**Hollow reducer for the base joint of heavy robots**

**Who needs it and why**
- We run heavy six-axis robots in our own plants and overhaul them ourselves. The base joint needs a hollow reducer that our workshops can repair.
- 400 a year, for new and rebuilt robots.
- Cost aim: 6,000 euros each, complete.

**Ratings**
- Output torque: 4,900 N m rated, 12,250 N m at start and stop, 24,500 N m for a moment.
- Output speed: 15 r/min rated, turning without end.
- Ratio: exactly 3099/83, as set in our controllers.
- Tilting moment 34,300 N m; thrust 39,100 N.
- Lost motion: 1 arcmin at most.

**Size and mass**
- Height over everything: 190 mm at most.
- Mass: 180 kg at most, handled by hoist.
- A cable tube of 125 mm outside diameter passes through the middle.

**What it must fit**
- Robot base: 520 mm H7 recess, open inside 470 mm; 32 M12 screws on a 495 mm circle, in eight groups of three at 7.5° with a single screw midway between groups.
- Turntable: 240 mm spigot; 18 M16 screws on a 320 mm circle, in three groups of six, 15° apart.
- Cable tube: six M6 screws on a 160 mm circle, at the output end.
- Our centre gear drives the unit: 83 teeth, module 2, 20°. The unit carries its 160 mm journal.
- Motor, brake and encoder are ours.

**Surroundings**
- Indoor halls, light dust, 0 to 40 °C.
- The robot base closes the input side and holds the grease. None may leak at the output.

**Repair**
- Bearings and seals in catalogue sizes.
- The gears that our centre gear drives must come off from the input side without opening the rest.

# The design

**What the ratings ask**

The momentary torque of 24,500 N m sizes the load path, and 1 arcmin of lost motion sizes the fits. At a radius of 190 mm, 1 arcmin is only 0.055 mm.

| Layout | At the brief's limits | Verdict |
|---|---|---|
| Planetary, three planets in a 380 mm ring gear | 24,500 / (3 × 0.19) = 43 kN on each ring mesh; 0.055 mm for all backlash | needs finely ground or sprung gears |
| Cycloid discs on one central eccentric | its bearings must surround the 125 mm tube, and a whole ratio comes out | cannot give 3099/83 alone |
| Cycloid discs on three cranks round the tube, driven by the centre gear | many pins share the load; the middle stays open | chosen |

**Splitting 3099/83**

With the carrier as output, the ratio is 1 + pins × planet teeth / 83, so pins × planet teeth must be 3016. At module 2 the crank radius is 83 mm plus one for each planet tooth. The cranks' 62 mm bearings must fit between the main bearings' 360 mm bore and the centre gear bearing's 200 mm seat.

| Pins × teeth | Crank radius | Result |
|---|---|---|
| 29 × 104 | 187 mm | outside the main bearing bore |
| 104 × 29 | 112 mm | cuts into the centre bearing seat |
| 52 × 58 | 141 mm | 8 mm of wall under the main bearing |
| 58 × 52 | 135 mm | 14 mm there, 4 mm at the centre seat |

I take 58 × 52. The outer wall carries the tilting load; the inner one carries only the centre gear. Since 83 + 52 divides by three, the planets are alike.

**Two discs and a 2.5 mm throw**

One disc would push the cranks and main bearings sideways with about 24,500 / 0.145 = 169 kN (0.145 m is 58 throws). Two opposed discs cancel this push and leave only a small couple. A third of the same thickness would add 21.4 mm to the 171 mm height and break the 190 mm limit.

A larger throw lowers the pins' push, but the lobes then reach further. At 2.5 mm their tips reach 203.5 mm from the axis, inside the main bearings' outer rings at 204. At 3 mm they would run over the rings' end faces and could rub. These rings also close the ends of the pin grooves, so the pins need no retainers.

Each disc is 21.2 mm thick, with 0.6 mm of total end play in a 43 mm room. The thinnest web, between crank bore and post window, is 16 mm.

**Crank loads**

At 24,500 N m each eccentric takes 24,500 / (6 × 0.135) = 30 kN from the torque and 24,500 / (6 × 0.145) = 28 kN from the pins' push. Once a turn they line up: 58 kN. A 45 × 65 × 21 roller set has a static rating of about 44 × (1 − 10/55) × 14 × 10 × 17 = 86 kN. The taper bearings 32206 see an estimated 41 kN against about 57 kN.

At 15 r/min the cranks turn at 15 × 58 = 870 r/min on the carrier, so the rollers are caged.

**Holding the tilting moment**

Two angular contact bearings, 360 × 440 × 36 with 40° contact, have ball rows 77 mm apart. Back to back, their load lines meet the axis 77 + 2 × 200 × tan 40° = 413 mm apart: 34,300 / 0.413 = 83 kN each. Face to face the spread is 259 mm and the load 133 kN. I mount them back to back. A spacer, ground for each unit, sets the preload.

**Closing the carrier**

Three posts pass through the discs to a holding flange, which takes half the torque. Nine M20 screws, tightened to 490 N m, clamp with about 490 / (0.2 × 0.02) = 122 kN each. With an estimated 130 + 3 × 13 = 169 kN of main and taper bearing thrust taken off and a friction of 0.12, they hold (9 × 122 − 169) × 0.12 × 0.146 = 16 kN m, against 12.25 kN m of torque alone. Tilting also sends the upper main bearing's 83 kN through this joint: with 12.25 / 0.146 = 84 kN from the torque, up to 167 kN against 929 × 0.12 = 111 kN of friction. At both limits together the flange slips onto its dowels, so it needs more clamping force or dowels sized for the rest. Three dowels locate the flange; one stands 2 mm further in, so it fits only one way.

Both ends of every crank must line up. Carrier and flange are therefore dowelled and ground as a numbered pair.

**What 400 a year and 6,000 euros allow**

| Piece | Material | Process and what it asks |
|---|---|---|
| Pin housing | ductile iron | sand cast ring; seats ground in one holding, grooves form-ground from them |
| Output carrier, holding flange | 42CrMo4 | sand cast, quenched and tempered, milled, ground together |
| Cycloid disc | 16MnCr5 | cut from plate, milled, case-hardened, ground; one piece serves both places |
| Crankshaft | 16MnCr5 | turned, hobbed, case-hardened, ground; needs reliefs and a hob run-out |
| Planet gear | 16MnCr5 | turned, broached, hobbed, case-hardened; teeth not ground |
| Ring pin | 100Cr6 | headed from wire, hardened, ground |
| Planet sleeve | C45 | turned from tube |
| Crank washer | C45 | laser-cut, hardened, ground |
| Preload spacer | C45 | laser-cut, ground to thickness |

Cost decides the carrier's casting. A solid blank of 420 × 97 mm weighs 105 kg, and the finished piece about 44 kg. Cost also sends the lobes and grooves to a gear-grinding works: 400 housings and 800 discs do not pay for a form grinder.

The housing steps down from 520 to 466 mm below its bolt flange. A straight ring would add about 17 kg and use up most of the mass margin.

**Bought parts and the grease boundary**

Main bearings, 32206 taper bearings, roller sets, the 6832 centre bearing, lip seal, screws, dowels, shims, support washers and circlips are bought. The 420 × 450 × 15 seal runs at π × 0.42 × 15/60 = 0.33 m/s, and nitrile suits 0 to 40 °C. The lower crank bores are blind and the screwed-on cable tube closes the middle, so the seal is the only running joint at the output. The unit has no cables or hoses of its own; the tube leads the robot's through the middle.

**Building and opening it**

1. Lay the carrier on its output face. Fit lower cups, dowels, lower main bearing and housing.
2. Lay in the lower disc, then the three built-up cranks, the pins and the upper disc.
3. Fit the upper main bearing, spacer, flange and screws.
4. Fit upper cups, shims and bore circlips, then the centre bearing.
5. Slide on sleeves and planets. Close with support washers and shaft circlips.
6. Turn the unit over and press in the seal.

One spline step equals two planet teeth, so a planet meshes in any position. In service it comes off after one circlip and one washer.

**Verdicts and weak spots**

| Target | Verdict |
|---|---|
| Torque, 4,900 / 12,250 / 24,500 N m | open until the flange's joint is strengthened, then to be tested; the crank bearings have little margin too |
| 15 r/min, endless | endless by layout; heating to be tested |
| Ratio 3099/83 | met: 1 + 58 × 52 / 83 |
| Tilting moment and thrust | to be tested together, after the same change; 83 kN from tilting against an estimated 320 kN static rating |
| Lost motion, 1 arcmin | to be tested; the plays add up to 0.75 |
| Height, 190 mm | met: 171 mm |
| Mass, 180 kg | met: specified at 154 kg; the pieces add up to about 161 kg |
| 125 mm tube | met: narrowest bore 138 mm |
| Base, turntable, tube and centre gear | met: 520 h7 pilot, 466 mm barrel, 32 holes on 495 mm; 240 H7 recess, 18 M16 on 320 mm; six M6 on 160 mm; 160 mm bearing bore and module 2, 20° planets |
| Hoist | met with the input side up, by two M10 threads for lifting eyes (DIN 580: 230 kg each, pulled straight); with the output side up, lifting points must go into the turntable's M16 threads |
| No leak at the output, dust, 0 to 40 °C | to be tested; the seal has no separate dust lip |
| Catalogue bearings and seals | met for the taper and centre bearings; not shown for the main bearings, as the standard 360 × 440 mm size is 38 mm wide, not 36: a supplier must confirm them or their seats must change; roller sets and lip seal to be confirmed with suppliers |
| Driven gears off from the input side | met |
| 6,000 euros at 400 a year | not costed; quotes are needed before release; castings, shared discs, unground planet teeth and outside form grinding serve it |

The trade-offs are these:
- Carrier and flange are replaced only as a pair.
- New main bearings need a spacer ground to suit.
- Lost motion depends on form grinding that our shop neither runs nor checks.
- I have not worked out a life in hours. The crank bearings and roller sets need an endurance test before overhaul intervals are set.

design.py (build123d, millimetres) builds the pieces and their assembly, and ends with product, the parts list, where each made piece names the folder of its shop programs. Its other words: bodies: what moves as one, the first standing still; joins: how the copies of a body hold; joints: a tree, each at 0 in the pose drawn; loops: pins that close a linkage; couples: gears, screws, belts and cables; order: each copy with the way it comes from, and how far; show: about six seconds of the product at work; stands: false if it is held, hung or bolted down; mounted: what a wall, door or bench holds; part_of: the larger machine; carries: the load of its use; yearly: how many are made in a year; spec: the ratings, loads, sizes and flows of such a product; tolerances: datums, sizes and fits that matter, by piece.

FILE: design.py
"""Hollow two-stage cycloidal reducer, 4,900 N m, ratio 3099/83. The output face lies on z = 0; the planets stand on top."""
import math

from build123d import *


ON_Z = (Align.CENTER, Align.CENTER, Align.MIN)
LEAD = 1  # lead-in chamfer of the large seats, and of edges that a hand meets
BREAK = 0.5  # lead-in chamfer of small bores and pieces
EDGE = 0.3  # chamfer that only takes the sharpness off an edge

# Gearing: ratio = 1 + PINS x PLANET_TEETH / SUN_TEETH. The sun is the host's centre gear.
MODULE = 2
PRESSURE_ANGLE = 20
SUN_TEETH = 83
PLANET_TEETH = 52
PLANET_BACKLASH = 0.1
CRANKS = 3
CRANK_R = MODULE * (SUN_TEETH + PLANET_TEETH) / 2
CRANK_ANGLE = -90  # the first crank; the posts stand half way between the cranks
POST_ANGLE = CRANK_ANGLE + 180 / CRANKS
PINS = 58
LOBES = PINS - 1
PIN_R = 203.5  # the lobes' tips stay inside the main bearings' outer rings, which keep the pins in
PIN_D = 10  # the groove's size
PIN_PLAY = 0.01  # the pins turn in their ground grooves
PIN_END_PLAY = 0.2
THROW = 2.5  # eccentricity
LOBE_SHIFT = 0.06  # radial, inwards
LOBE_RELIEF = -0.045  # equidistant, outwards: the flanks close up, while tips and valleys keep room for grease
LOBE_ARCS = 10
LOBE_LEAD = 0.3  # chamfer round the lobes, on both faces
# Free play at the output, in arcminutes: 0.34 in the lobes, 0.20 in the roller sets, 0.09 in the splines, 0.11 in the planets; 0.75 in all.

MAIN_BORE = 360
MAIN_OD = 440
MAIN_INNER_W = 36
MAIN_OUTER_W = 27
MAIN_PITCH = (MAIN_BORE + MAIN_OD) / 2
MAIN_BALL = 25.4
MAIN_BALLS = 42
MAIN_CONTACT = 40  # degrees
MAIN_BALL_Z = 17  # from the side that faces the discs
MAIN_BALL_ANGLE = -88
MAIN_GROOVE_R = 12.75
MAIN_INNER_LOW, MAIN_INNER_HIGH = 377, 392  # shoulder diameters
MAIN_OUTER_LOW, MAIN_OUTER_HIGH = 420, 408
MAIN_CORNER = 2.5
MAIN_SEAT_D = MAIN_OD - 0.04  # N7
MAIN_SPIGOT_D = MAIN_BORE + 0.04  # m6
CAGE_FOOT, CAGE_TOP = 2, 28
CAGE_GAP = 0.6  # to the rings
CAGE_MOUTH = 12  # a crown cage: each ball snaps in between two prongs
CAGE_POCKET = (7, 11, 3)  # hollows in the prongs: across, along, deep

# Heights
RIM_H = 18  # the carrier's rim, under the lower main bearing
ROOM_H = 43  # the room of the two discs
ROOM_Z0 = RIM_H + MAIN_INNER_W
ROOM_Z1 = ROOM_Z0 + ROOM_H
ROOM_MID = ROOM_Z0 + ROOM_H / 2

# Pin housing
HOUSING_D = 520  # pilot, h7
HOUSING_Z0 = 2
HOUSING_Z1 = ROOM_Z1 + MAIN_OUTER_W
LAND_H = 5  # the barrel stands above the bolt face
FACE_Z = HOUSING_Z1 - LAND_H
BOLT_FLANGE_H = 60
PILOT_H = 19
PILOT_RELIEF = 0.5  # the wall under the pilot
BARREL_D = 466
BARREL_TAPER = (3.5, 30)  # at its lower end: on the radius, degrees from the axis
PIN_LAND_D = 2 * PIN_R + 1
BOLT_PCD = 495
BOLT_HOLE = 13.5  # for M12
BOLT_GROUPS = 8
BOLT_ANGLES = (0, 15, 22.5, 30)  # a single hole, then a group of three
EYE_ANGLE = 52.5  # two tapped holes for lifting eyes DIN 580 M10, whose collars clear the land
EYE_THREAD = (10, 1.5, 20, 26)  # diameter, pitch, depth of thread, depth of drill

# Output carrier
CARRIER_D = 420  # seal track, h8
TRACK_LEAD = (5.5, 30)  # for the seal's lip, ISO 6194-1: on the radius, degrees from the axis
CARRIER_BORE = 138
RECESS_D, RECESS_H = 240, 16  # output pilot, H7
RELIEF_D, RELIEF_H = 184, 12  # grease room round the bore
POST_R0, POST_R1 = 109, 168
POST_HALF = 37  # degrees
POST_CORNER = 16
OUTPUT_PCD = 320
OUTPUT_HOLES, OUTPUT_STEP = 6, 15  # in each group; degrees apart
OUTPUT_THREAD = (16, 2, 24, 31)
TUBE_PCD, TUBE_HOLES = 160, 6  # for the host's cable tube
TUBE_THREAD = (6, 1, 10, 14)
CUP_RELIEF_D, CUP_RELIEF_H = 54, 3  # under the lower cup's shoulder

# Holding flange and its fastening
FLANGE_D = 380
FLANGE_H = 54
FLANGE_FLAT_D = 344
FLANGE_CONE_H = 2
FLANGE_BORE = 170
FLANGE_Z1 = ROOM_Z1 + FLANGE_H
SCREW_PCD = 292
SCREW_ANGLES = (-30, 0, 30)  # about each post
SCREW_D, SCREW_L, SCREW_HEAD_D, SCREW_KEY = 20, 60, 30, 17
SCREW_HOLE = 22
SCREW_CBORE_D, SCREW_CBORE_H = 32, 30
SCREW_THREAD = (SCREW_D, 2.5, 41, 48)
DOWEL_PCD = 242
DOWEL_INSET = (0, 2, 0)  # one stands further in, so that the flange fits only as it was finished on its carrier
DOWEL_D, DOWEL_L, DOWEL_LEAD = 10, 40, 2
DOWEL_OVER = 0.01  # m6
DOWEL_THREAD = (6, 1, 10, 16)  # for the puller
DOWEL_FLAT = 0.15  # lets the air out of the blind hole
DOWEL_SEAT_D = 9.98  # in the post, reamed through the flange by an undersize dowel reamer
DOWEL_IN_POST = 20
DOWEL_HOLE_H = 24
SPACER_D, SPACER_T = 386, 4.5  # ground to set the main bearings' preload
SPACER_PLAY = 0.8
LIP_Z = ROOM_Z1 + MAIN_INNER_W + SPACER_T

# Centre gear bearing 6832
CENTRE_BORE, CENTRE_OD, CENTRE_W = 160, 200, 20
CENTRE_PITCH = (CENTRE_BORE + CENTRE_OD) / 2
CENTRE_BALL, CENTRE_BALLS = 12, 30
CENTRE_INNER_D, CENTRE_OUTER_D = 170, 189  # shoulders
CENTRE_RELIEF_H = 1.5  # the seat's shoulder touches the outer ring only
CENTRE_SEAT_D = CENTRE_OD - 0.04  # N7
CENTRE_Z = FLANGE_Z1 - CENTRE_W

# Cycloid discs
DISC_GAP = 0.2  # grease room on each face; the three gaps also take up the main bearings' tolerance in width
DISC_T = (ROOM_H - 3 * DISC_GAP) / 2
DISC_BORE = 150
WINDOW_GAP = THROW + 1.5  # round the posts

# Taper roller bearing 32206
TAPER_BORE, TAPER_OD, TAPER_T = 30, 62, 21.25
TAPER_CONE_W, TAPER_CUP_W = 20, 17
TAPER_CORNER = 1
CUP_SEAT_D = TAPER_OD - 0.035  # P7, for the lower cups; the upper ones are a push fit, so that the shims can set them
TAPER_ROLLER, TAPER_ROLLERS = 7.5, 16
TAPER_ANGLE, TAPER_LEAN = 13.856, 11.927  # outer raceway and roller axis, from the shaft's axis
TAPER_APEX, TAPER_REACH = -98.243, 111.295  # where the cones meet; from there to a roller's middle

# Eccentric roller sets 45 x 65 x 21
ECCENTRIC_D = 45
ROLLER_SET_D = 65
ROLLER_SET_W = 21
ROLLER_L, ROLLERS = 17, 14
ROLLER_PLAY = 0.002  # a side; the sets are bought in grades of 0.002 and matched to bore and eccentric

# Crankshaft and what it carries
WASHER_D, WASHER_T = 57, 2.5
WASHER_PLAY = 0.5
CONE_LOW_Z = ROOM_Z0 - WASHER_T  # the cones' backs
CONE_HIGH_Z = ROOM_Z1 + WASHER_T
CUP_LOW_Z = CONE_LOW_Z - TAPER_T  # the cups' backs
CUP_HIGH_Z = CONE_HIGH_Z + TAPER_T
CRANK_Z0 = CONE_LOW_Z - TAPER_CONE_W
JOURNAL_D = TAPER_BORE + 0.015  # m6
WAIST_D, WAIST_H = 38, 3  # grinding relief between the eccentrics
UNDERCUT_D, UNDERCUT_H = 28.4, 2.5  # grinding relief beside them
ROOT_R = 0.8  # in the corners of neck and reliefs
RELIEFS = [(UNDERCUT_D, ROOM_Z0 - UNDERCUT_H / 2, UNDERCUT_H), (WAIST_D, ROOM_MID, WAIST_H), (UNDERCUT_D, ROOM_Z1 + UNDERCUT_H / 2, UNDERCUT_H)]
DATUM_D, DATUM_H, DATUM_R = 4, 8, 9  # a reamed hole in the lower end, in line with the throws: it clocks jaws, hob and grinder
NECK_D, NECK_H = 20, 14  # the hob's run-out
SPLINE_MODULE = 1
SPLINE_TEETH = PLANET_TEETH // 2  # a step of the spline is two teeth of the gear, so a planet is in time however it goes on
SPLINE_D = SPLINE_MODULE * (SPLINE_TEETH + 2)
SPLINE_PLAY = 0.02  # comes off the crank's teeth
SPLINE_PILOT, SPLINE_MAJOR = 24.8, 28.3  # in the planet
PLANET_W = 13.5
PLANET_D = MODULE * (PLANET_TEETH + 2)
PLANET_Z = FLANGE_Z1 + 1.5
PLANET_HOLES, PLANET_HOLE_D, PLANET_HOLE_PCD, PLANET_HOLE_ANGLE = 4, 6, 76, -22.5
SPLINE_Z = PLANET_Z - 4
NECK_Z = SPLINE_Z - NECK_H
CRANK_Z1 = PLANET_Z + PLANET_W + 5
SLEEVE_D = 38
SLEEVE_PLAY = 0.1
SLEEVE_Z = CONE_HIGH_Z + TAPER_CONE_W
SLEEVE_H = PLANET_Z - SLEEVE_Z

# Support washer DIN 988 28 x 40 x 0.5, picked by thickness to take up the planet's end play, and shaft circlip DIN 471 28 x 1.5
SUPPORT_BORE, SUPPORT_D, SUPPORT_T = 28.1, 40, 0.5
SUPPORT_Z = PLANET_Z + PLANET_W
CLIP_T, CLIP_GROOVE, CLIP_SLOT = 1.5, 26.6, 1.6
CLIP_LUG, CLIP_BACK, CLIP_HOLE, CLIP_WIDE, CLIP_GAP = 4.7, 3.2, 2, 4, 4.2
CLIP_Z = SUPPORT_Z + SUPPORT_T

# Shim DIN 988 50 x 62 x 1, picked by thickness to set the taper bearings' preload, and bore circlip DIN 472 62 x 2
SHIM_BORE, SHIM_D, SHIM_T = 50, 61.9, 1
RING_T, RING_GROOVE, RING_SLOT = 2, 65, 2.15
RING_LUG, RING_BACK, RING_HOLE, RING_GAP = 7.3, 5.5, 2.5, 8.1
RING_Z = CUP_HIGH_Z + SHIM_T

# Lip seal 420 x 450 x 15, pressed home on a shoulder
SEAL_OD, SEAL_W = 450, 15  # seat H8
SEAL_LEAD = (1, 20)  # of the seat, ISO 6194-1: on the radius, degrees from the axis
SEAL_Z = HOUSING_Z0 + 0.5
SEAL_STOP_Z = SEAL_Z + SEAL_W


def polar(radius, angle):
    return radius * math.cos(math.radians(angle)), radius * math.sin(math.radians(angle))


def lead_length(size, angle):
    """How far a taper of this size on the radius, at this angle from the axis, runs along it."""
    return size / math.tan(math.radians(angle))


def pattern(radius, count, start=0, within=(0,)):
    """Places on a circle: count groups from the angle start, each with the angles within."""
    return [polar(radius, start + 360 * k / count + a) for k in range(count) for a in within]


CRANK_AT = pattern(CRANK_R, CRANKS, CRANK_ANGLE)
PIN_AT = pattern(PIN_R, PINS)
BOLT_AT = pattern(BOLT_PCD / 2, BOLT_GROUPS, 0, BOLT_ANGLES)
EYE_AT = pattern(BOLT_PCD / 2, 2, EYE_ANGLE)
SCREW_AT = pattern(SCREW_PCD / 2, CRANKS, POST_ANGLE, SCREW_ANGLES)
DOWEL_AT = [polar(DOWEL_PCD / 2 - inset, POST_ANGLE + 360 * k / CRANKS) for k, inset in enumerate(DOWEL_INSET)]
OUTPUT_AT = pattern(OUTPUT_PCD / 2, CRANKS, POST_ANGLE, [OUTPUT_STEP * (k - (OUTPUT_HOLES - 1) / 2) for k in range(OUTPUT_HOLES)])
TUBE_AT = pattern(TUBE_PCD / 2, TUBE_HOLES)
PLANET_HOLE_AT = pattern(PLANET_HOLE_PCD / 2, PLANET_HOLES, PLANET_HOLE_ANGLE)


def at_height(places, z):
    return [(x, y, z) for x, y in places]


def half_section(*corners):
    """A half section for revolving about z, from corners (diameter, z) or (diameter, z, chamfer)."""
    with BuildSketch() as section:
        Polygon(*[(d / 2, z) for d, z, *_ in corners], align=None)
        for d, z, *size in corners:
            if size:
                chamfer(section.vertices().sort_by_distance((d / 2, z, 0))[0], size[0])
    return Plane.XZ * section.sketch


def blind_hole(d, depth, core, core_depth, mouth):
    """The room of a chamfered blind hole below z = 0: d wide to depth, core wide to core_depth, then the drill's 140 degree point."""
    with BuildPart() as room:
        steps = [(d, -depth), (core, -depth)] if core != d else []
        point = core / 2 * math.tan(math.radians(20))
        revolve(half_section((0, 0), (d + 2 * mouth, 0), (d, -mouth), *steps, (core, -core_depth), (0, -core_depth - point)), Axis.Z)
    return room.part


def tapped_hole(d, pitch, depth, drill_depth):
    return blind_hole(d, depth, round(d - pitch, 1), drill_depth, BREAK)


def through_hole(d, height, mouth):
    """The room of a hole from z = 0 to height, chamfered at both ends."""
    with BuildPart() as room:
        revolve(half_section((0, 0), (d + 2 * mouth, 0), (d, mouth), (d, height - mouth), (d + 2 * mouth, height), (0, height)), Axis.Z)
    return room.part


def cup_seat():
    """The room of a lower cup's blind seat, with a relief under its shoulder."""
    floor = CUP_LOW_Z - CUP_RELIEF_H
    with BuildPart() as room:
        revolve(half_section(
            (0, ROOM_Z0), (CUP_SEAT_D + 2 * LEAD, ROOM_Z0), (CUP_SEAT_D, ROOM_Z0 - LEAD), (CUP_SEAT_D, CUP_LOW_Z),
            (CUP_RELIEF_D, CUP_LOW_Z), (CUP_RELIEF_D, floor), (0, floor)), Axis.Z)
    return room.part


def flank(module, teeth, thinner, r0, r1, steps=4):
    """Points (radius, degrees from the tooth's middle) up an involute flank."""
    alpha = math.radians(PRESSURE_ANGLE)
    base = module * teeth / 2 * math.cos(alpha)
    half = (math.pi / 2 - thinner / module) / teeth + math.tan(alpha) - alpha
    radii = [max(r0, base) + (r1 - max(r0, base)) * (k / steps) ** 1.5 for k in range(steps + 1)]
    rolls = [math.acos(min(base / r, 1)) for r in radii]
    return [(r, math.degrees(half - math.tan(a) + a)) for r, a in zip(radii, rolls)]


def toothed(module, teeth, thinner, root_d, tip_d):
    """The outline of an involute gear or spline, with a tooth on +x."""
    side = flank(module, teeth, thinner, root_d / 2, tip_d / 2)
    pitch, foot, tip = 360 / teeth, side[0][1], side[-1][1]
    with BuildSketch() as outline:
        with BuildLine():
            for middle in (pitch * k for k in range(teeth)):
                for way in (-1, 1):
                    Spline(*[polar(r, middle + way * a) for r, a in side])
                    if side[0][0] > root_d / 2 + 1e-6:
                        Line(polar(root_d / 2, middle + way * foot), polar(side[0][0], middle + way * foot))
                ThreePointArc(*[polar(tip_d / 2, middle + a) for a in (-tip, 0, tip)])
                ThreePointArc(*[polar(root_d / 2, middle + a) for a in (foot, pitch / 2, pitch - foot)])
        make_face()
    return outline.sketch


def lobe_point(angle, off=0):
    """A point of the disc's outline, or off outside it. The outline is the pins' path less a pin's radius; a valley lies on +x."""
    t, radius = math.radians(angle), PIN_R - LOBE_SHIFT
    x, y = radius * math.cos(t) - THROW * math.cos(PINS * t), radius * math.sin(t) - THROW * math.sin(PINS * t)
    dx, dy = -radius * math.sin(t) + THROW * PINS * math.sin(PINS * t), radius * math.cos(t) - THROW * PINS * math.cos(PINS * t)
    speed, inward = math.hypot(dx, dy), PIN_D / 2 + LOBE_RELIEF - off
    return x - inward * dy / speed, y + inward * dx / speed


def lobe_arcs(off=0):
    """One lobe, from valley to valley, as arcs through three points each. They follow the cycloid within 0.004."""
    steps = 2 * LOBE_ARCS
    shares = [k / steps - 0.1 * math.sin(2 * math.pi * k / steps) for k in range(steps + 1)]  # closer in the valleys
    points = [lobe_point(360 / LOBES * share, off) for share in shares]
    return [points[k:k + 3] for k in range(0, steps, 2)]


def post_outline(grow=0):
    """A post's section about +x, or what lies grow outside it: a piece of a ring with round corners."""
    with BuildSketch() as outline:
        Circle(POST_R1)
        Circle(POST_R0, mode=Mode.SUBTRACT)
        Polygon((0, 0), polar(2 * POST_R1, -POST_HALF), polar(2 * POST_R1, POST_HALF), align=None, mode=Mode.INTERSECT)
        fillet(outline.vertices(), POST_CORNER)
        if grow:
            offset(amount=grow)
    return outline.sketch


def make_pin_housing():
    # The casting is stress-relieved. Seats, shoulders, pilots and bolt face are ground in one holding, and the pin grooves are
    # form-ground from the seats at a gear-grinding works
    wall, under = HOUSING_D - 2 * PILOT_RELIEF, FACE_Z - BOLT_FLANGE_H
    with BuildPart() as housing:
        revolve(half_section(
            (MAIN_SEAT_D, SEAL_STOP_Z, LEAD), (SEAL_OD, SEAL_STOP_Z), (SEAL_OD, HOUSING_Z0 + lead_length(*SEAL_LEAD)),
            (SEAL_OD + 2 * SEAL_LEAD[0], HOUSING_Z0), (BARREL_D - 2 * BARREL_TAPER[0], HOUSING_Z0),
            (BARREL_D, HOUSING_Z0 + lead_length(*BARREL_TAPER)), (BARREL_D, under), (wall, under, LEAD),
            (wall, FACE_Z - PILOT_H), (HOUSING_D, FACE_Z - PILOT_H, EDGE), (HOUSING_D, FACE_Z, 2 * LEAD), (BARREL_D, FACE_Z),
            (BARREL_D, HOUSING_Z1, LEAD), (MAIN_SEAT_D, HOUSING_Z1, LEAD), (MAIN_SEAT_D, ROOM_Z1), (PIN_LAND_D, ROOM_Z1, BREAK),
            (PIN_LAND_D, ROOM_Z0), (MAIN_SEAT_D, ROOM_Z0)), Axis.Z)
        with Locations(*at_height(PIN_AT, ROOM_Z1)):  # grooves, with a lead-in for the pins
            CounterSinkHole(PIN_D / 2, PIN_D / 2 + LEAD, ROOM_H, 90)
        with Locations(*at_height(BOLT_AT, under)):
            add(through_hole(BOLT_HOLE, BOLT_FLANGE_H, BREAK), mode=Mode.SUBTRACT)
        with Locations(*at_height(EYE_AT, FACE_Z)):
            add(tapped_hole(*EYE_THREAD), mode=Mode.SUBTRACT)
    return housing.part


def make_output_carrier():
    # Carrier and holding flange are a matched pair: screwed together, they are dowelled, and all their bearing seats are ground in line.
    with BuildPart() as carrier:
        revolve(half_section(
            (RECESS_D, 0, LEAD), (CARRIER_D - 2 * TRACK_LEAD[0], 0), (CARRIER_D, lead_length(*TRACK_LEAD)), (CARRIER_D, RIM_H, BREAK),
            (MAIN_SPIGOT_D, RIM_H), (MAIN_SPIGOT_D, ROOM_Z0, LEAD),
            (RELIEF_D, ROOM_Z0, LEAD), (RELIEF_D, ROOM_Z0 - RELIEF_H), (CARRIER_BORE, ROOM_Z0 - RELIEF_H, LEAD),
            (CARRIER_BORE, RECESS_H, LEAD), (RECESS_D, RECESS_H)), Axis.Z)
        with BuildSketch(Plane.XY.offset(ROOM_Z0)):
            with PolarLocations(0, CRANKS, POST_ANGLE):
                add(post_outline())
        extrude(amount=ROOM_H)
        chamfer(carrier.edges().group_by(Axis.Z)[-1], LEAD)
        with Locations(*CRANK_AT):
            add(cup_seat(), mode=Mode.SUBTRACT)
        with Locations(*at_height(SCREW_AT, ROOM_Z1)):
            add(tapped_hole(*SCREW_THREAD), mode=Mode.SUBTRACT)
        with Locations(*at_height(DOWEL_AT, ROOM_Z1)):
            add(blind_hole(DOWEL_SEAT_D, DOWEL_HOLE_H, DOWEL_SEAT_D, DOWEL_HOLE_H, BREAK), mode=Mode.SUBTRACT)
        with Locations(*at_height(OUTPUT_AT, 0)):
            add(tapped_hole(*OUTPUT_THREAD), rotation=(180, 0, 0), mode=Mode.SUBTRACT)
        with Locations(*at_height(TUBE_AT, RECESS_H)):
            add(tapped_hole(*TUBE_THREAD), rotation=(180, 0, 0), mode=Mode.SUBTRACT)
    return carrier.part


def make_holding_flange():
    relief = CENTRE_Z - CENTRE_RELIEF_H
    with BuildPart() as flange:
        revolve(half_section(
            (FLANGE_BORE, ROOM_Z1, LEAD), (MAIN_SPIGOT_D, ROOM_Z1, LEAD), (MAIN_SPIGOT_D, LIP_Z), (FLANGE_D, LIP_Z),
            (FLANGE_D, FLANGE_Z1 - FLANGE_CONE_H, BREAK), (FLANGE_FLAT_D, FLANGE_Z1), (CENTRE_SEAT_D, FLANGE_Z1, LEAD), (CENTRE_SEAT_D, CENTRE_Z),
            (CENTRE_OUTER_D, CENTRE_Z), (CENTRE_OUTER_D, relief), (FLANGE_BORE, relief)), Axis.Z)
        with Locations(*at_height(CRANK_AT, ROOM_Z1)):  # cup seats, 62 JS6
            add(through_hole(TAPER_OD, FLANGE_H, LEAD), mode=Mode.SUBTRACT)
        with Locations(*at_height(CRANK_AT, RING_Z + RING_T - RING_SLOT)):  # DIN 472 grooves
            Cylinder(RING_GROOVE / 2, RING_SLOT, align=ON_Z, mode=Mode.SUBTRACT)
        with Locations(*at_height(SCREW_AT, FLANGE_Z1)):
            CounterBoreHole(SCREW_HOLE / 2, SCREW_CBORE_D / 2, SCREW_CBORE_H)
            CounterSinkHole(SCREW_CBORE_D / 2, SCREW_CBORE_D / 2 + LEAD, SCREW_CBORE_H, 90)
        with Locations(*at_height(DOWEL_AT, ROOM_Z1)):  # 10 H7
            add(through_hole(DOWEL_D, FLANGE_H, BREAK), mode=Mode.SUBTRACT)
    return flange.part


def make_cycloid_disc():
    # A valley lies a quarter of a lobe from each crank bore's line, so the lower disc is the upper one turned over.
    # After hardening, faces and bores are ground, and the lobes are form-ground from the crank bores at a gear-grinding works
    lobe = [Edge.make_three_point_arc(*arc) for arc in lobe_arcs()]
    with BuildPart() as disc:
        with BuildSketch():
            make_face([edge.rotate(Axis.Z, 360 * k / LOBES) for k in range(LOBES) for edge in lobe])
            with PolarLocations(0, CRANKS, POST_ANGLE):
                add(post_outline(WINDOW_GAP), mode=Mode.SUBTRACT)
        extrude(amount=DISC_T)
        chamfer([edge for face in disc.faces().filter_by(Plane.XY) for edge in face.outer_wire().edges()], LOBE_LEAD)
        add(through_hole(DISC_BORE, DISC_T, BREAK), mode=Mode.SUBTRACT)
        with Locations(*CRANK_AT):  # raceways, 65 H6
            add(through_hole(ROLLER_SET_D, DISC_T, BREAK), mode=Mode.SUBTRACT)
    return disc.part


def make_ring_pin():
    with BuildPart() as pin:
        Cylinder((PIN_D - PIN_PLAY) / 2, ROOM_H - PIN_END_PLAY, align=ON_Z)
        chamfer(pin.edges().filter_by(GeomType.CIRCLE), BREAK)
    return pin.part


def make_crankshaft():
    root = SPLINE_D - 4.5 * SPLINE_MODULE
    with BuildPart() as crank:
        revolve(half_section(
            (0, CRANK_Z0), (JOURNAL_D, CRANK_Z0, LEAD), (JOURNAL_D, NECK_Z, LEAD), (NECK_D, NECK_Z), (NECK_D, SPLINE_Z), (SPLINE_D, SPLINE_Z, BREAK),
            (SPLINE_D, CLIP_Z + CLIP_T - CLIP_SLOT), (CLIP_GROOVE, CLIP_Z + CLIP_T - CLIP_SLOT), (CLIP_GROOVE, CLIP_Z + CLIP_T),
            (SPLINE_D, CLIP_Z + CLIP_T), (SPLINE_D, CRANK_Z1, BREAK), (0, CRANK_Z1)), Axis.Z)
        fillet([e for e in crank.edges().filter_by(GeomType.CIRCLE) if abs(e.radius - NECK_D / 2) < 1e-6], ROOT_R)
        for way in (-1, 1):  # eccentrics, 45 h5, with a lead-in for the roller sets
            far = ROOM_MID + way * ROOM_H / 2
            section = half_section((0, ROOM_MID), (ECCENTRIC_D, ROOM_MID), (ECCENTRIC_D, far, BREAK), (0, far))
            revolve(Pos(way * THROW, 0) * section, Axis((way * THROW, 0, 0), (0, 0, 1)))
        with BuildSketch(Plane.XZ):  # reliefs for the grinding wheel
            for d, z, width in RELIEFS:
                with Locations((d / 2, z)):
                    RectangleRounded(ECCENTRIC_D, width, ROOT_R, align=(Align.MIN, Align.CENTER))
        revolve(axis=Axis.Z, mode=Mode.SUBTRACT)
        for way in (-1, 1):  # journals and eccentrics are chamfered towards their reliefs
            for d, x, wall in ((JOURNAL_D, 0, ROOM_H / 2 + UNDERCUT_H), (ECCENTRIC_D, way * THROW, WAIST_H / 2)):
                z = ROOM_MID + way * wall
                section = half_section((d + 2 * EDGE, z + 2 * way * EDGE), (d - 4 * EDGE, z - way * EDGE), (d + 2 * EDGE, z - way * EDGE))
                revolve(Pos(x, 0) * section, Axis((x, 0, 0), (0, 0, 1)), mode=Mode.SUBTRACT)
        with BuildSketch(Plane.XY.offset(SPLINE_Z)):
            Circle(SPLINE_D)
            add(toothed(SPLINE_MODULE, SPLINE_TEETH, SPLINE_PLAY, root, SPLINE_D + 0.2), mode=Mode.SUBTRACT)
        extrude(amount=CRANK_Z1 - SPLINE_Z, mode=Mode.SUBTRACT)
        with Locations((DATUM_R, 0, CRANK_Z0)):  # 4 H7
            add(blind_hole(DATUM_D, DATUM_H, DATUM_D, DATUM_H, BREAK), rotation=(180, 0, 0), mode=Mode.SUBTRACT)
    return crank.part


def make_planet_gear():
    # Teeth and spline are cut before hardening and not ground; the teeth's play allows for it, and a plug keeps the spline's size in the quench
    with BuildPart() as gear:
        revolve(half_section((SPLINE_PILOT, 0, BREAK), (PLANET_D, 0, BREAK), (PLANET_D, PLANET_W, BREAK), (SPLINE_PILOT, PLANET_W, BREAK)), Axis.Z)
        with BuildSketch():
            add(toothed(MODULE, PLANET_TEETH, PLANET_BACKLASH, PLANET_D - 4.5 * MODULE, PLANET_D + 0.2))
            add(toothed(SPLINE_MODULE, SPLINE_TEETH, 0, SPLINE_PILOT - 0.2, SPLINE_MAJOR), mode=Mode.SUBTRACT)
        extrude(amount=PLANET_W, mode=Mode.INTERSECT)
        with Locations(*at_height(PLANET_HOLE_AT, PLANET_W)):
            CounterSinkHole(PLANET_HOLE_D / 2, PLANET_HOLE_D / 2 + BREAK, PLANET_W, 90)
    return gear.part


def make_crank_washer():
    with BuildPart() as washer:
        Cylinder(WASHER_D / 2, WASHER_T, align=ON_Z)
        Hole((TAPER_BORE + WASHER_PLAY) / 2)
    return washer.part


def make_planet_sleeve():
    bore = TAPER_BORE + SLEEVE_PLAY
    with BuildPart() as sleeve:
        revolve(half_section((bore, 0, BREAK), (SLEEVE_D, 0, BREAK), (SLEEVE_D, SLEEVE_H, BREAK), (bore, SLEEVE_H, BREAK)), Axis.Z)
    return sleeve.part


def make_preload_spacer():
    with BuildPart() as spacer:
        Cylinder(SPACER_D / 2, SPACER_T, align=ON_Z)
        Hole((MAIN_BORE + SPACER_PLAY) / 2)
        chamfer(spacer.edges().filter_by(GeomType.CIRCLE), EDGE)
    return spacer.part


def raceway(section, pitch, z, groove_r):
    """A bearing ring from its half section, with the balls' groove."""
    with BuildPart() as ring:
        revolve(section, Axis.Z)
        with Locations((0, 0, z)):
            Torus(pitch / 2, groove_r, mode=Mode.SUBTRACT)
    return ring.part


def make_main_outer_ring():
    # Bought. In all its parts, z = 0 is the side that faces the discs.
    section = half_section(
        (MAIN_OUTER_HIGH, 0), (MAIN_OD, 0, LEAD), (MAIN_OD, MAIN_OUTER_W, MAIN_CORNER), (MAIN_OUTER_LOW, MAIN_OUTER_W),
        (MAIN_OUTER_LOW, MAIN_BALL_Z), (MAIN_OUTER_HIGH, MAIN_BALL_Z))
    return raceway(section, MAIN_PITCH, MAIN_BALL_Z, MAIN_GROOVE_R)


def make_main_inner_ring():
    section = half_section(
        (MAIN_BORE, 0, LEAD), (MAIN_INNER_LOW, 0), (MAIN_INNER_LOW, MAIN_BALL_Z), (MAIN_INNER_HIGH, MAIN_BALL_Z),
        (MAIN_INNER_HIGH, MAIN_INNER_W, BREAK), (MAIN_BORE, MAIN_INNER_W, LEAD))
    return raceway(section, MAIN_PITCH, MAIN_BALL_Z, MAIN_GROOVE_R)


def make_main_ball():
    with BuildPart() as ball:
        Sphere(MAIN_BALL / 2)
    return ball.part


def make_main_cage():
    gap, quarter = 2 * CAGE_GAP, MAIN_BALL / 4
    with BuildPart() as cage:
        revolve(half_section(
            (MAIN_INNER_LOW + gap, CAGE_FOOT), (MAIN_OUTER_HIGH - gap, CAGE_FOOT), (MAIN_OUTER_HIGH - gap, MAIN_BALL_Z - quarter),
            (MAIN_OUTER_LOW - gap, MAIN_BALL_Z), (MAIN_OUTER_LOW - gap, CAGE_TOP), (MAIN_INNER_HIGH + gap, CAGE_TOP),
            (MAIN_INNER_HIGH + gap, MAIN_BALL_Z + quarter), (MAIN_INNER_LOW + gap, MAIN_BALL_Z)), Axis.Z)
        with Locations((0, 0, MAIN_BALL_Z)), PolarLocations(MAIN_PITCH / 2, MAIN_BALLS, MAIN_BALL_ANGLE):
            Sphere(MAIN_GROOVE_R, rotation=(0, 90, 0), mode=Mode.SUBTRACT)
            Box(MAIN_BALL, CAGE_MOUTH, MAIN_BALL, align=ON_Z, mode=Mode.SUBTRACT)
        with Locations((0, 0, CAGE_TOP)), PolarLocations((MAIN_INNER_HIGH + MAIN_OUTER_LOW) / 4, MAIN_BALLS, MAIN_BALL_ANGLE + 180 / MAIN_BALLS):
            Box(*CAGE_POCKET, align=(Align.CENTER, Align.CENTER, Align.MAX), mode=Mode.SUBTRACT)
    return cage.part


def centre_ring(bore, outside):
    section = half_section((bore, 0, BREAK), (outside, 0, BREAK), (outside, CENTRE_W, BREAK), (bore, CENTRE_W, BREAK))
    return raceway(section, CENTRE_PITCH, CENTRE_W / 2, CENTRE_BALL / 2 + 0.05)


def make_centre_outer_ring():
    return centre_ring(CENTRE_OUTER_D, CENTRE_OD)


def make_centre_inner_ring():
    return centre_ring(CENTRE_BORE, CENTRE_INNER_D)


def make_centre_balls():
    with BuildPart() as balls:
        with BuildSketch(Plane.XZ):  # the cage
            with Locations((CENTRE_PITCH / 2, CENTRE_W / 2)):
                Rectangle(CENTRE_BALL / 2, CENTRE_BALL / 4)
        revolve(axis=Axis.Z)
        with Locations((0, 0, CENTRE_W / 2)), PolarLocations(CENTRE_PITCH / 2, CENTRE_BALLS):
            Sphere(CENTRE_BALL / 2)
    return balls.part


def make_taper_cup():
    # Bought. The cup's back lies on z = 0, the cone's back on z = TAPER_T.
    slope = math.tan(math.radians(TAPER_ANGLE))
    with BuildPart() as cup:
        Cylinder(TAPER_OD / 2, TAPER_CUP_W, align=ON_Z)
        fillet(cup.edges().filter_by(GeomType.CIRCLE).sort_by(Axis.Z)[0], TAPER_CORNER)
        Cone(0.04 - TAPER_APEX * slope, 0.04 + (TAPER_CUP_W - TAPER_APEX) * slope, TAPER_CUP_W, align=ON_Z, mode=Mode.SUBTRACT)
    return cup.part


def make_taper_cone():
    half = math.radians(TAPER_ANGLE - TAPER_LEAN)  # the roller's own taper
    slope = math.tan(math.radians(TAPER_LEAN) - half)
    long, front = 0.68 * TAPER_CONE_W, TAPER_T - TAPER_CONE_W
    low, high = TAPER_T - 0.87 * TAPER_CONE_W, TAPER_T - 0.19 * TAPER_CONE_W  # the raceway lies between two ribs
    r_low, r_high = (low - TAPER_APEX) * slope + 0.05, (high - TAPER_APEX) * slope + 0.05
    cage, sheet = (TAPER_BORE + TAPER_OD) / 4 + 0.2 * TAPER_ROLLER, 0.12 * TAPER_ROLLER
    flare, rib = 0.41 * TAPER_CONE_W * math.tan(math.radians(TAPER_LEAN)), r_high + 0.35 * TAPER_ROLLER
    with BuildPart() as cone:
        with Locations((0, 0, (low + high) / 2)):
            Cone(cage - flare, cage + flare, 0.82 * TAPER_CONE_W)
            Cone(cage - flare - sheet, cage + flare - sheet, 0.82 * TAPER_CONE_W, mode=Mode.SUBTRACT)
        with Locations(*[Rot(0, 0, 360 * k / TAPER_ROLLERS) * Pos(0, 0, TAPER_APEX) * Rot(0, TAPER_LEAN, 0) * Pos(0, 0, TAPER_REACH) for k in range(TAPER_ROLLERS)]):
            Cone((TAPER_REACH - long / 2) * math.tan(half), (TAPER_REACH + long / 2) * math.tan(half), long)
        with BuildSketch(Plane.XZ):
            Polygon((TAPER_BORE / 2, front), (r_low + sheet, front), (r_low + sheet, low), (r_low, low), (r_high, high),
                    (rib, high), (rib, TAPER_T), (TAPER_BORE / 2, TAPER_T), align=None)
        revolve(axis=Axis.Z)
        fillet(cone.edges().filter_by(GeomType.CIRCLE).group_by(Axis.Z)[-1].sort_by(SortBy.RADIUS)[0], TAPER_CORNER)
    return cone.part


def make_roller_set():
    # Bought: caged rollers without rings, which run on the eccentric and in the disc
    pitch_r, roller_r = (ECCENTRIC_D + ROLLER_SET_D) / 4, (ROLLER_SET_D - ECCENTRIC_D) / 4
    with BuildPart() as rollers:
        Cylinder(pitch_r + roller_r / 2, ROLLER_SET_W, align=ON_Z)
        Hole(pitch_r - roller_r / 2)
        with Locations((0, 0, ROLLER_SET_W / 2)), PolarLocations(pitch_r, ROLLERS):
            Cylinder(roller_r - ROLLER_PLAY, ROLLER_L)
    return rollers.part


def make_lip_seal():
    # Bought. The air side lies on z = 0; the lip is drawn as it sits on the carrier.
    r, room, w = CARRIER_D / 2, (SEAL_OD - CARRIER_D) / 2, SEAL_W
    case = [(0.93, 0), (1, 0.1), (1, 0.9), (0.93, 1), (0.76, 1), (0.72, 0.95), (0.72, 0.28)]
    lip = [(0.3, 0.28), (0.25, 0.42), (0.3, 0.56), (0.3, 0.76), (0.36, 0.8), (0.36, 0.88), (0.3, 0.95), (0.23, 0.95), (0, 0.72), (0.205, 0.28), (0.22, 0)]
    with BuildPart() as seal:
        with BuildSketch(Plane.XZ):
            Polygon(*[(r + a * room, b * w) for a, b in case], *[(r + a * w, b * w) for a, b in lip], align=None)
            with Locations((r + 0.34 * w, 0.66 * w)):
                Circle(0.07 * w)  # the garter spring
        revolve(axis=Axis.Z)
    return seal.part


def make_cap_screw():
    with BuildPart() as screw:
        revolve(half_section((0, -SCREW_L), (SCREW_D, -SCREW_L, LEAD), (SCREW_D, 0), (SCREW_HEAD_D, 0), (SCREW_HEAD_D, SCREW_D, 2 * LEAD), (0, SCREW_D)), Axis.Z)
        with BuildSketch(Plane.XY.offset(SCREW_D)):
            RegularPolygon(SCREW_KEY / 2, 6, major_radius=False)
        extrude(amount=-0.55 * SCREW_D, mode=Mode.SUBTRACT)
    return screw.part


def make_dowel():
    d = DOWEL_D + DOWEL_OVER
    nose = d - 2 * DOWEL_LEAD * math.tan(math.radians(15))
    with BuildPart() as dowel:
        revolve(half_section((0, 0), (nose, 0), (d, DOWEL_LEAD), (d, DOWEL_L, BREAK), (0, DOWEL_L)), Axis.Z)
        with Locations((0, 0, DOWEL_L)):
            add(tapped_hole(*DOWEL_THREAD), mode=Mode.SUBTRACT)
        split(bisect_by=Plane.YZ.offset(d / 2 - DOWEL_FLAT), keep=Keep.BOTTOM)
    return dowel.part


def make_shim():
    with BuildPart() as shim:
        Cylinder(SHIM_D / 2, SHIM_T, align=ON_Z)
        Hole(SHIM_BORE / 2)
    return shim.part


def make_support_washer():
    with BuildPart() as washer:
        Cylinder(SUPPORT_D / 2, SUPPORT_T, align=ON_Z)
        Hole(SUPPORT_BORE / 2)
    return washer.part


def make_shaft_circlip():
    inner, across = CLIP_GROOVE / 2, CLIP_GAP / 2 + CLIP_WIDE / 2
    down = math.sqrt((inner + CLIP_LUG - CLIP_HOLE) ** 2 - across**2)
    with BuildPart() as clip:
        with BuildSketch() as flat:
            with Locations((0, 0.2 * CLIP_BACK)):
                Circle(inner + 0.8 * CLIP_BACK)  # the ring thins towards its lugs
            with Locations((-across, -0.6 * inner), (across, -0.6 * inner)):
                Rectangle(CLIP_WIDE, inner + CLIP_LUG, align=(Align.CENTER, Align.MAX))
            Circle(inner + CLIP_LUG, mode=Mode.INTERSECT)
            Circle(inner, mode=Mode.SUBTRACT)
            Rectangle(CLIP_GAP, inner + 2 * CLIP_LUG, align=(Align.CENTER, Align.MAX), mode=Mode.SUBTRACT)
            fillet(flat.vertices(), 0.15 * CLIP_BACK)
            with Locations((-across, -down), (across, -down)):
                Circle(CLIP_HOLE / 2, mode=Mode.SUBTRACT)  # for the pliers
        extrude(amount=CLIP_T)
    return clip.part


def make_bore_circlip():
    outer = RING_GROOVE / 2
    reach, across = outer - RING_LUG + RING_HOLE, RING_GAP / 2 + RING_HOLE
    turn = math.asin(across / reach)
    with BuildPart() as ring:
        with BuildSketch() as flat:
            Circle(outer + RING_BACK)
            with Locations((0, -0.2 * RING_BACK)):
                Circle(outer - 0.8 * RING_BACK, mode=Mode.SUBTRACT)  # the ring thins towards its lugs
            with Locations(Rot(0, 0, math.degrees(turn)) * Pos(-RING_GAP / 4, -outer)):
                Rectangle(2 * RING_HOLE + RING_GAP / 2, 2 * RING_LUG)
            mirror(about=Plane.YZ)
            Circle(outer, mode=Mode.INTERSECT)
            Rectangle(RING_GAP, 2 * outer, align=(Align.CENTER, Align.MAX), mode=Mode.SUBTRACT)
            fillet(flat.vertices(), 0.2 * RING_BACK)
            with Locations(*[(side * across, -reach * math.cos(turn)) for side in (-1, 1)]):
                Circle(RING_HOLE / 2, mode=Mode.SUBTRACT)  # for the pliers
        extrude(amount=RING_T)
    return ring.part

if __name__ == "__main__":
    over = Rot(0, 180, 0)
    main_sides = [Pos(0, 0, ROOM_Z0) * over, Pos(0, 0, ROOM_Z1)]  # lower, upper
    taper_sides = [Pos(0, 0, CUP_LOW_Z), Pos(0, 0, CUP_HIGH_Z) * over]
    disc_sides = [Pos(-THROW, 0, ROOM_MID - DISC_GAP / 2) * over, Pos(THROW, 0, ROOM_MID + DISC_GAP / 2)]
    cranks = [Pos(x, y) for x, y in CRANK_AT]
    ball_places = at_height(pattern(MAIN_PITCH / 2, MAIN_BALLS, MAIN_BALL_ANGLE), MAIN_BALL_Z)
    disc, pin, crank, planet = make_cycloid_disc(), make_ring_pin(), make_crankshaft(), make_planet_gear()
    washer, sleeve, rollers, cup, cone = make_crank_washer(), make_planet_sleeve(), make_roller_set(), make_taper_cup(), make_taper_cone()
    outer_ring, inner_ring, cage, ball = make_main_outer_ring(), make_main_inner_ring(), make_main_cage(), make_main_ball()
    screw, dowel, shim, support = make_cap_screw(), make_dowel(), make_shim(), make_support_washer()
    bore_clip, shaft_clip = make_bore_circlip(), make_shaft_circlip()
    assembly = Compound(children=[
        Location() * make_pin_housing(),  # Pin housing-1
        Location() * make_output_carrier(),  # Output carrier-1
        Location() * make_holding_flange(),  # Holding flange-1
        Pos(0, 0, LIP_Z - SPACER_T) * make_preload_spacer(),  # Preload spacer-1
        *[side * disc for side in disc_sides],  # Cycloid disc
        *[Pos(x, y, ROOM_Z0 + PIN_END_PLAY / 2) * pin for x, y in PIN_AT],  # Ring pin
        *[at * crank for at in cranks],  # Crankshaft
        *[at * Pos(0, 0, PLANET_Z) * planet for at in cranks],  # Planet gear
        *[at * Pos(0, 0, SLEEVE_Z) * sleeve for at in cranks],  # Planet sleeve
        *[at * Pos(0, 0, SUPPORT_Z) * support for at in cranks],  # Support washer
        *[at * Pos(0, 0, CLIP_Z) * shaft_clip for at in cranks],  # Shaft circlip
        *[at * Pos(0, 0, z) * washer for z in (CONE_LOW_Z, ROOM_Z1) for at in cranks],  # Crank washer
        *[at * side * Pos(0, 0, (DISC_T - ROLLER_SET_W) / 2) * rollers for side in disc_sides for at in cranks],  # Roller set
        *[at * side * cup for side in taper_sides for at in cranks],  # Taper bearing cup
        *[at * side * cone for side in taper_sides for at in cranks],  # Taper bearing cone
        *[at * Pos(0, 0, CUP_HIGH_Z) * shim for at in cranks],  # Shim
        *[at * Pos(0, 0, RING_Z) * bore_clip for at in cranks],  # Bore circlip
        *[side * outer_ring for side in main_sides],  # Main bearing outer ring
        *[side * inner_ring for side in main_sides],  # Main bearing inner ring
        *[side * cage for side in main_sides],  # Main bearing cage
        *[side * Pos(at) * ball for side in main_sides for at in ball_places],  # Main bearing ball
        Pos(0, 0, CENTRE_Z) * make_centre_outer_ring(),  # Centre bearing outer ring-1
        Pos(0, 0, CENTRE_Z) * make_centre_inner_ring(),  # Centre bearing inner ring-1
        Pos(0, 0, CENTRE_Z) * make_centre_balls(),  # Centre bearing balls-1
        *[Pos(x, y, FLANGE_Z1 - SCREW_CBORE_H) * screw for x, y in SCREW_AT],  # Carrier screw
        *[Pos(x, y, ROOM_Z1 - DOWEL_IN_POST) * dowel for x, y in DOWEL_AT],  # Dowel
        Pos(0, 0, SEAL_Z) * make_lip_seal(),  # Lip seal-1
    ])


def copies(piece, first, last):
    return [f"{piece}-{n}" for n in range(first, last + 1)]


def main_rollers(side):
    """The cage and balls of the lower (1) or upper (2) main bearing."""
    return [f"Main bearing cage-{side}", *copies("Main bearing ball", (side - 1) * MAIN_BALLS + 1, side * MAIN_BALLS)]


def main_bearing(side):
    return [f"Main bearing outer ring-{side}", f"Main bearing inner ring-{side}", *main_rollers(side)]


def hinge(name, on, moves, x, y, z):
    return {"name": name, "type": "hinge", "on": on, "moves": moves, "at": [x, y, z], "axis": UP}


def put(names, way, travel):
    return {"put": names, "from": way, "travel": travel}


def run_to(output, seconds, steady=False):
    """The output turns to this angle; cranks, centre gear seat and cages each turn by their own ratio."""
    crank = -PINS * output
    sun = -crank * PLANET_TEETH / SUN_TEETH
    main = output * (1 - MAIN_BALL * math.cos(math.radians(MAIN_CONTACT)) / MAIN_PITCH) / 2
    centre = sun * (1 - CENTRE_BALL / CENTRE_PITCH) / 2
    move = {"crank 1": crank, "centre gear seat": sun, "centre balls": centre, "lower balls": main, "upper balls": main}
    return {"move": move, "seconds": seconds, "steady": steady}


UP, DOWN = [0, 0, 1], [0, 0, -1]
EACH = range(1, CRANKS + 1)  # copy n is on crank n below the discs' middle, and copy n + CRANKS above it
DISCS = [("lower disc", -THROW, ROOM_MID - ROOM_H / 4, 0), ("upper disc", THROW, ROOM_MID + ROOM_H / 4, CRANKS)]
MAIN = f"angular contact ball bearing {MAIN_BORE} x {MAIN_OD} x {MAIN_INNER_W}, {MAIN_CONTACT} degrees, nylon cage, selected width"
CENTRE = "deep groove ball bearing 6832, 160 x 200 x 20"
TAPER = "taper roller bearing 32206, 30 x 62 x 21.25"
STEEL = "bearing steel 100Cr6"

product = {
    "name": "Hollow cycloidal robot joint reducer, 4,900 N m",
    "yearly": 400,
    "part_of": "base joint of a heavy robot, with its motor, centre gear and cable tube",
    "stands": False,
    "mounted": ["Pin housing-1"],
    "pieces": {
        "Pin housing": {"folder": "pin_housing", "material": "ductile iron", "finish": "steel"},
        "Output carrier": {"folder": "output_carrier", "material": "alloy steel 42CrMo4", "finish": "steel"},
        "Holding flange": {"folder": "holding_flange", "material": "alloy steel 42CrMo4", "finish": "steel"},
        "Preload spacer": {"folder": "preload_spacer", "material": "steel C45", "finish": "ground steel"},
        "Cycloid disc": {"folder": "cycloid_disc", "material": "case-hardening steel 16MnCr5", "finish": "ground steel"},
        "Ring pin": {"folder": "ring_pin", "material": STEEL, "finish": "ground steel"},
        "Crankshaft": {"folder": "crankshaft", "material": "case-hardening steel 16MnCr5", "finish": "ground steel"},
        "Planet gear": {"folder": "planet_gear", "material": "case-hardening steel 16MnCr5", "finish": "steel"},
        "Planet sleeve": {"folder": "planet_sleeve", "material": "steel C45", "finish": "steel"},
        "Crank washer": {"folder": "crank_washer", "material": "steel C45", "finish": "ground steel"},
        "Shaft circlip": {"bought": "shaft circlip DIN 471 28 x 1.5, groove 26.6 x 1.6", "material": "spring steel", "finish": "steel", "grams": 2.7},
        "Bore circlip": {"bought": "bore circlip DIN 472 62 x 2, groove 65 x 2.15", "material": "spring steel", "finish": "blackened spring steel", "grams": 12},
        "Shim": {"bought": "shim ring 50 x 62 x 1, steel, DIN 988", "material": "steel strip, cold rolled", "finish": "steel", "grams": 8.3},
        "Support washer": {"bought": "shim ring 28 x 40 x 0.5, steel, DIN 988", "material": "steel strip, cold rolled", "finish": "steel", "grams": 2.5},
        "Roller set": {"bought": "roller bearing without rings, roller and cage set 45 x 65 x 21", "material": STEEL, "finish": "ground steel", "grams": 190},
        "Taper bearing cup": {"bought": TAPER, "material": STEEL, "finish": "ground steel", "grams": 92},
        "Taper bearing cone": {"bought": TAPER, "material": STEEL, "finish": "ground steel", "grams": 188},
        "Main bearing outer ring": {"bought": MAIN, "material": STEEL, "finish": "ground steel", "grams": 2900},
        "Main bearing inner ring": {"bought": MAIN, "material": STEEL, "finish": "ground steel", "grams": 3300},
        "Main bearing cage": {"bought": MAIN, "material": "PA6-GF30", "finish": "black plastic", "grams": 280},
        "Main bearing ball": {"bought": MAIN, "material": STEEL, "finish": "chrome", "grams": 67},
        "Centre bearing outer ring": {"bought": CENTRE, "material": STEEL, "finish": "ground steel", "grams": 520},
        "Centre bearing inner ring": {"bought": CENTRE, "material": STEEL, "finish": "ground steel", "grams": 430},
        "Centre bearing balls": {"bought": CENTRE, "material": STEEL, "finish": "chrome", "grams": 300},
        "Carrier screw": {"bought": f"ISO4762 M{SCREW_D}x{SCREW_L}", "finish": "blackened steel"},  # class 12.9, tightened to 490 N m with thread locker
        "Dowel": {"bought": "hardened dowel pin 10 m6 x 40 with M6 puller thread and air flat, steel, ISO 8735", "material": "hardened steel, 60 HRC", "finish": "ground steel", "grams": 21.5},
        "Lip seal": {"bought": f"rotary shaft seal {CARRIER_D} x {SEAL_OD} x {SEAL_W}, type A, nbr", "material": "rubber NBR", "finish": "black rubber", "grams": 500},
    },
    "bodies": {
        "housing": ["Pin housing-1", "Lip seal-1", *copies("Main bearing outer ring", 1, 2), *copies("Ring pin", 1, PINS)],
        "carrier": ["Output carrier-1", "Holding flange-1", "Preload spacer-1", "Centre bearing outer ring-1",
                    *copies("Main bearing inner ring", 1, 2), *copies("Carrier screw", 1, len(SCREW_AT)), *copies("Dowel", 1, CRANKS),
                    *copies("Taper bearing cup", 1, 2 * CRANKS), *copies("Shim", 1, CRANKS), *copies("Bore circlip", 1, CRANKS)],
        **{f"crank {n}": [f"Crankshaft-{n}", f"Planet gear-{n}", f"Planet sleeve-{n}", f"Support washer-{n}", f"Shaft circlip-{n}",
                          *[f"{piece}-{k}" for piece in ("Crank washer", "Taper bearing cone", "Roller set") for k in (n, n + CRANKS)]] for n in EACH},
        "lower disc": ["Cycloid disc-1"],
        "upper disc": ["Cycloid disc-2"],
        "lower balls": main_rollers(1),
        "upper balls": main_rollers(2),
        "centre balls": ["Centre bearing balls-1"],
        "centre ring": ["Centre bearing inner ring-1"],
    },
    "joins": [
        ["Lip seal-1", "Pin housing-1", "press"],
        ["Main bearing outer ring-1", "Pin housing-1", "press"],
        ["Main bearing outer ring-2", "Pin housing-1", "press"],
        ["Main bearing inner ring-1", "Output carrier-1", "press"],
        ["Main bearing inner ring-2", "Holding flange-1", "press"],
        ["Centre bearing outer ring-1", "Holding flange-1", "press"],
        *[[f"Dowel-{n}", "Output carrier-1", "press"] for n in EACH],
        *[[f"Taper bearing cup-{n}", "Output carrier-1", "press"] for n in EACH],
        *[[f"Taper bearing cone-{k}", f"Crankshaft-{n}", "press"] for n in EACH for k in (n, n + CRANKS)],
        # The circlips are sprung into their grooves with pliers
        *[[f"Shaft circlip-{n}", f"Crankshaft-{n}", "snap"] for n in EACH],
        *[[f"Bore circlip-{n}", "Holding flange-1", "snap"] for n in EACH],
    ],
    "joints": [
        hinge("output", "housing", "carrier", 0, 0, ROOM_MID),
        *[hinge(f"crank {n}", "carrier", f"crank {n}", *CRANK_AT[n - 1], ROOM_MID) for n in EACH],
        *[hinge(name, "crank 1", name, CRANK_AT[0][0] + throw, CRANK_AT[0][1], z) for name, throw, z, _ in DISCS],
        hinge("lower balls", "housing", "lower balls", 0, 0, ROOM_Z0 - MAIN_BALL_Z),
        hinge("upper balls", "housing", "upper balls", 0, 0, ROOM_Z1 + MAIN_BALL_Z),
        hinge("centre balls", "carrier", "centre balls", 0, 0, CENTRE_Z + CENTRE_W / 2),
        hinge("centre gear seat", "carrier", "centre ring", 0, 0, CENTRE_Z + CENTRE_W / 2),
    ],
    "loops": [{"between": [name, f"crank {n}"], "at": [CRANK_AT[n - 1][0] + throw, CRANK_AT[n - 1][1], z], "axis": UP}
              for name, throw, z, _ in DISCS for n in EACH[1:]],
    "couples": [{"follows": "output", "drive": "crank 1", "ratio": -1 / PINS, "between": ["Cycloid disc-2", "Ring pin-1"]}],
    "order": [
        {"put": ["Output carrier-1"]},
        put(copies("Taper bearing cup", 1, CRANKS), UP, 80),
        put(copies("Dowel", 1, CRANKS), UP, 30),
        put(main_bearing(1), UP, 110),
        put(["Pin housing-1"], UP, 120),
        put(["Cycloid disc-1"], UP, 80),
        *[step for n in EACH for step in (
            {"group": f"crank {n}", "steps": [
                {"put": [f"Crankshaft-{n}"]},
                *[put([f"{piece}-{k}"], way, 100) for k, way in ((n, DOWN), (n + CRANKS, UP)) for piece in ("Roller set", "Crank washer", "Taper bearing cone")]]},
            put([f"@crank {n}"], UP, 150))],
        put(copies("Ring pin", 1, PINS), UP, 80),  # those in the valleys first: they clock the housing, and all centre the lower disc and the cranks
        put(["Cycloid disc-2"], UP, 110),
        put(main_bearing(2), UP, 90),
        put(["Preload spacer-1"], UP, 50),
        put(["Holding flange-1"], UP, 90),
        put(copies("Carrier screw", 1, len(SCREW_AT)), UP, 100),
        put(copies("Taper bearing cup", CRANKS + 1, 2 * CRANKS), UP, 80),
        put(copies("Shim", 1, CRANKS), UP, 60),
        put(copies("Bore circlip", 1, CRANKS), UP, 60),
        put(["Centre bearing outer ring-1", "Centre bearing inner ring-1", "Centre bearing balls-1"], UP, 50),
        put(copies("Planet sleeve", 1, CRANKS), UP, 60),
        put(copies("Planet gear", 1, CRANKS), UP, 30),
        put(copies("Support washer", 1, CRANKS), UP, 15),
        put(copies("Shaft circlip", 1, CRANKS), UP, 15),
        put(["Lip seal-1"], DOWN, 30),  # with the unit turned over
    ],
    # The dowel holes are drilled and reamed through the flange into the posts while the two are screwed together; the pair is numbered and never mixed
    "tolerances": {"together": [["Output carrier", "Holding flange"]]},
    "show": [run_to(-12, 2), run_to(-180, 4, steady=True)],
    "carries": [{"on": ["Output carrier-1"], "newtons": 39100, "way": UP}],  # the allowed thrust, on the output face
    "spec": {
        "grams": 154000,
        "size": [HOUSING_D, HOUSING_D, None],
        "mates": [["Pin housing-1", f"PCD {BOLT_PCD}"], ["Output carrier-1", f"PCD {OUTPUT_PCD}"]],
        "loads": [
            {"joint": "output", "newton_metres": 24500},  # for a moment; 12,250 at start and stop, 4,900 rated
            {"on": "Output carrier-1", "newtons": 34300, "way": [1, 0, 0], "at": [0, 0, ROOM_MID - 1000]},  # the allowed tilting moment, as a force at 1 m
        ],
    },
}
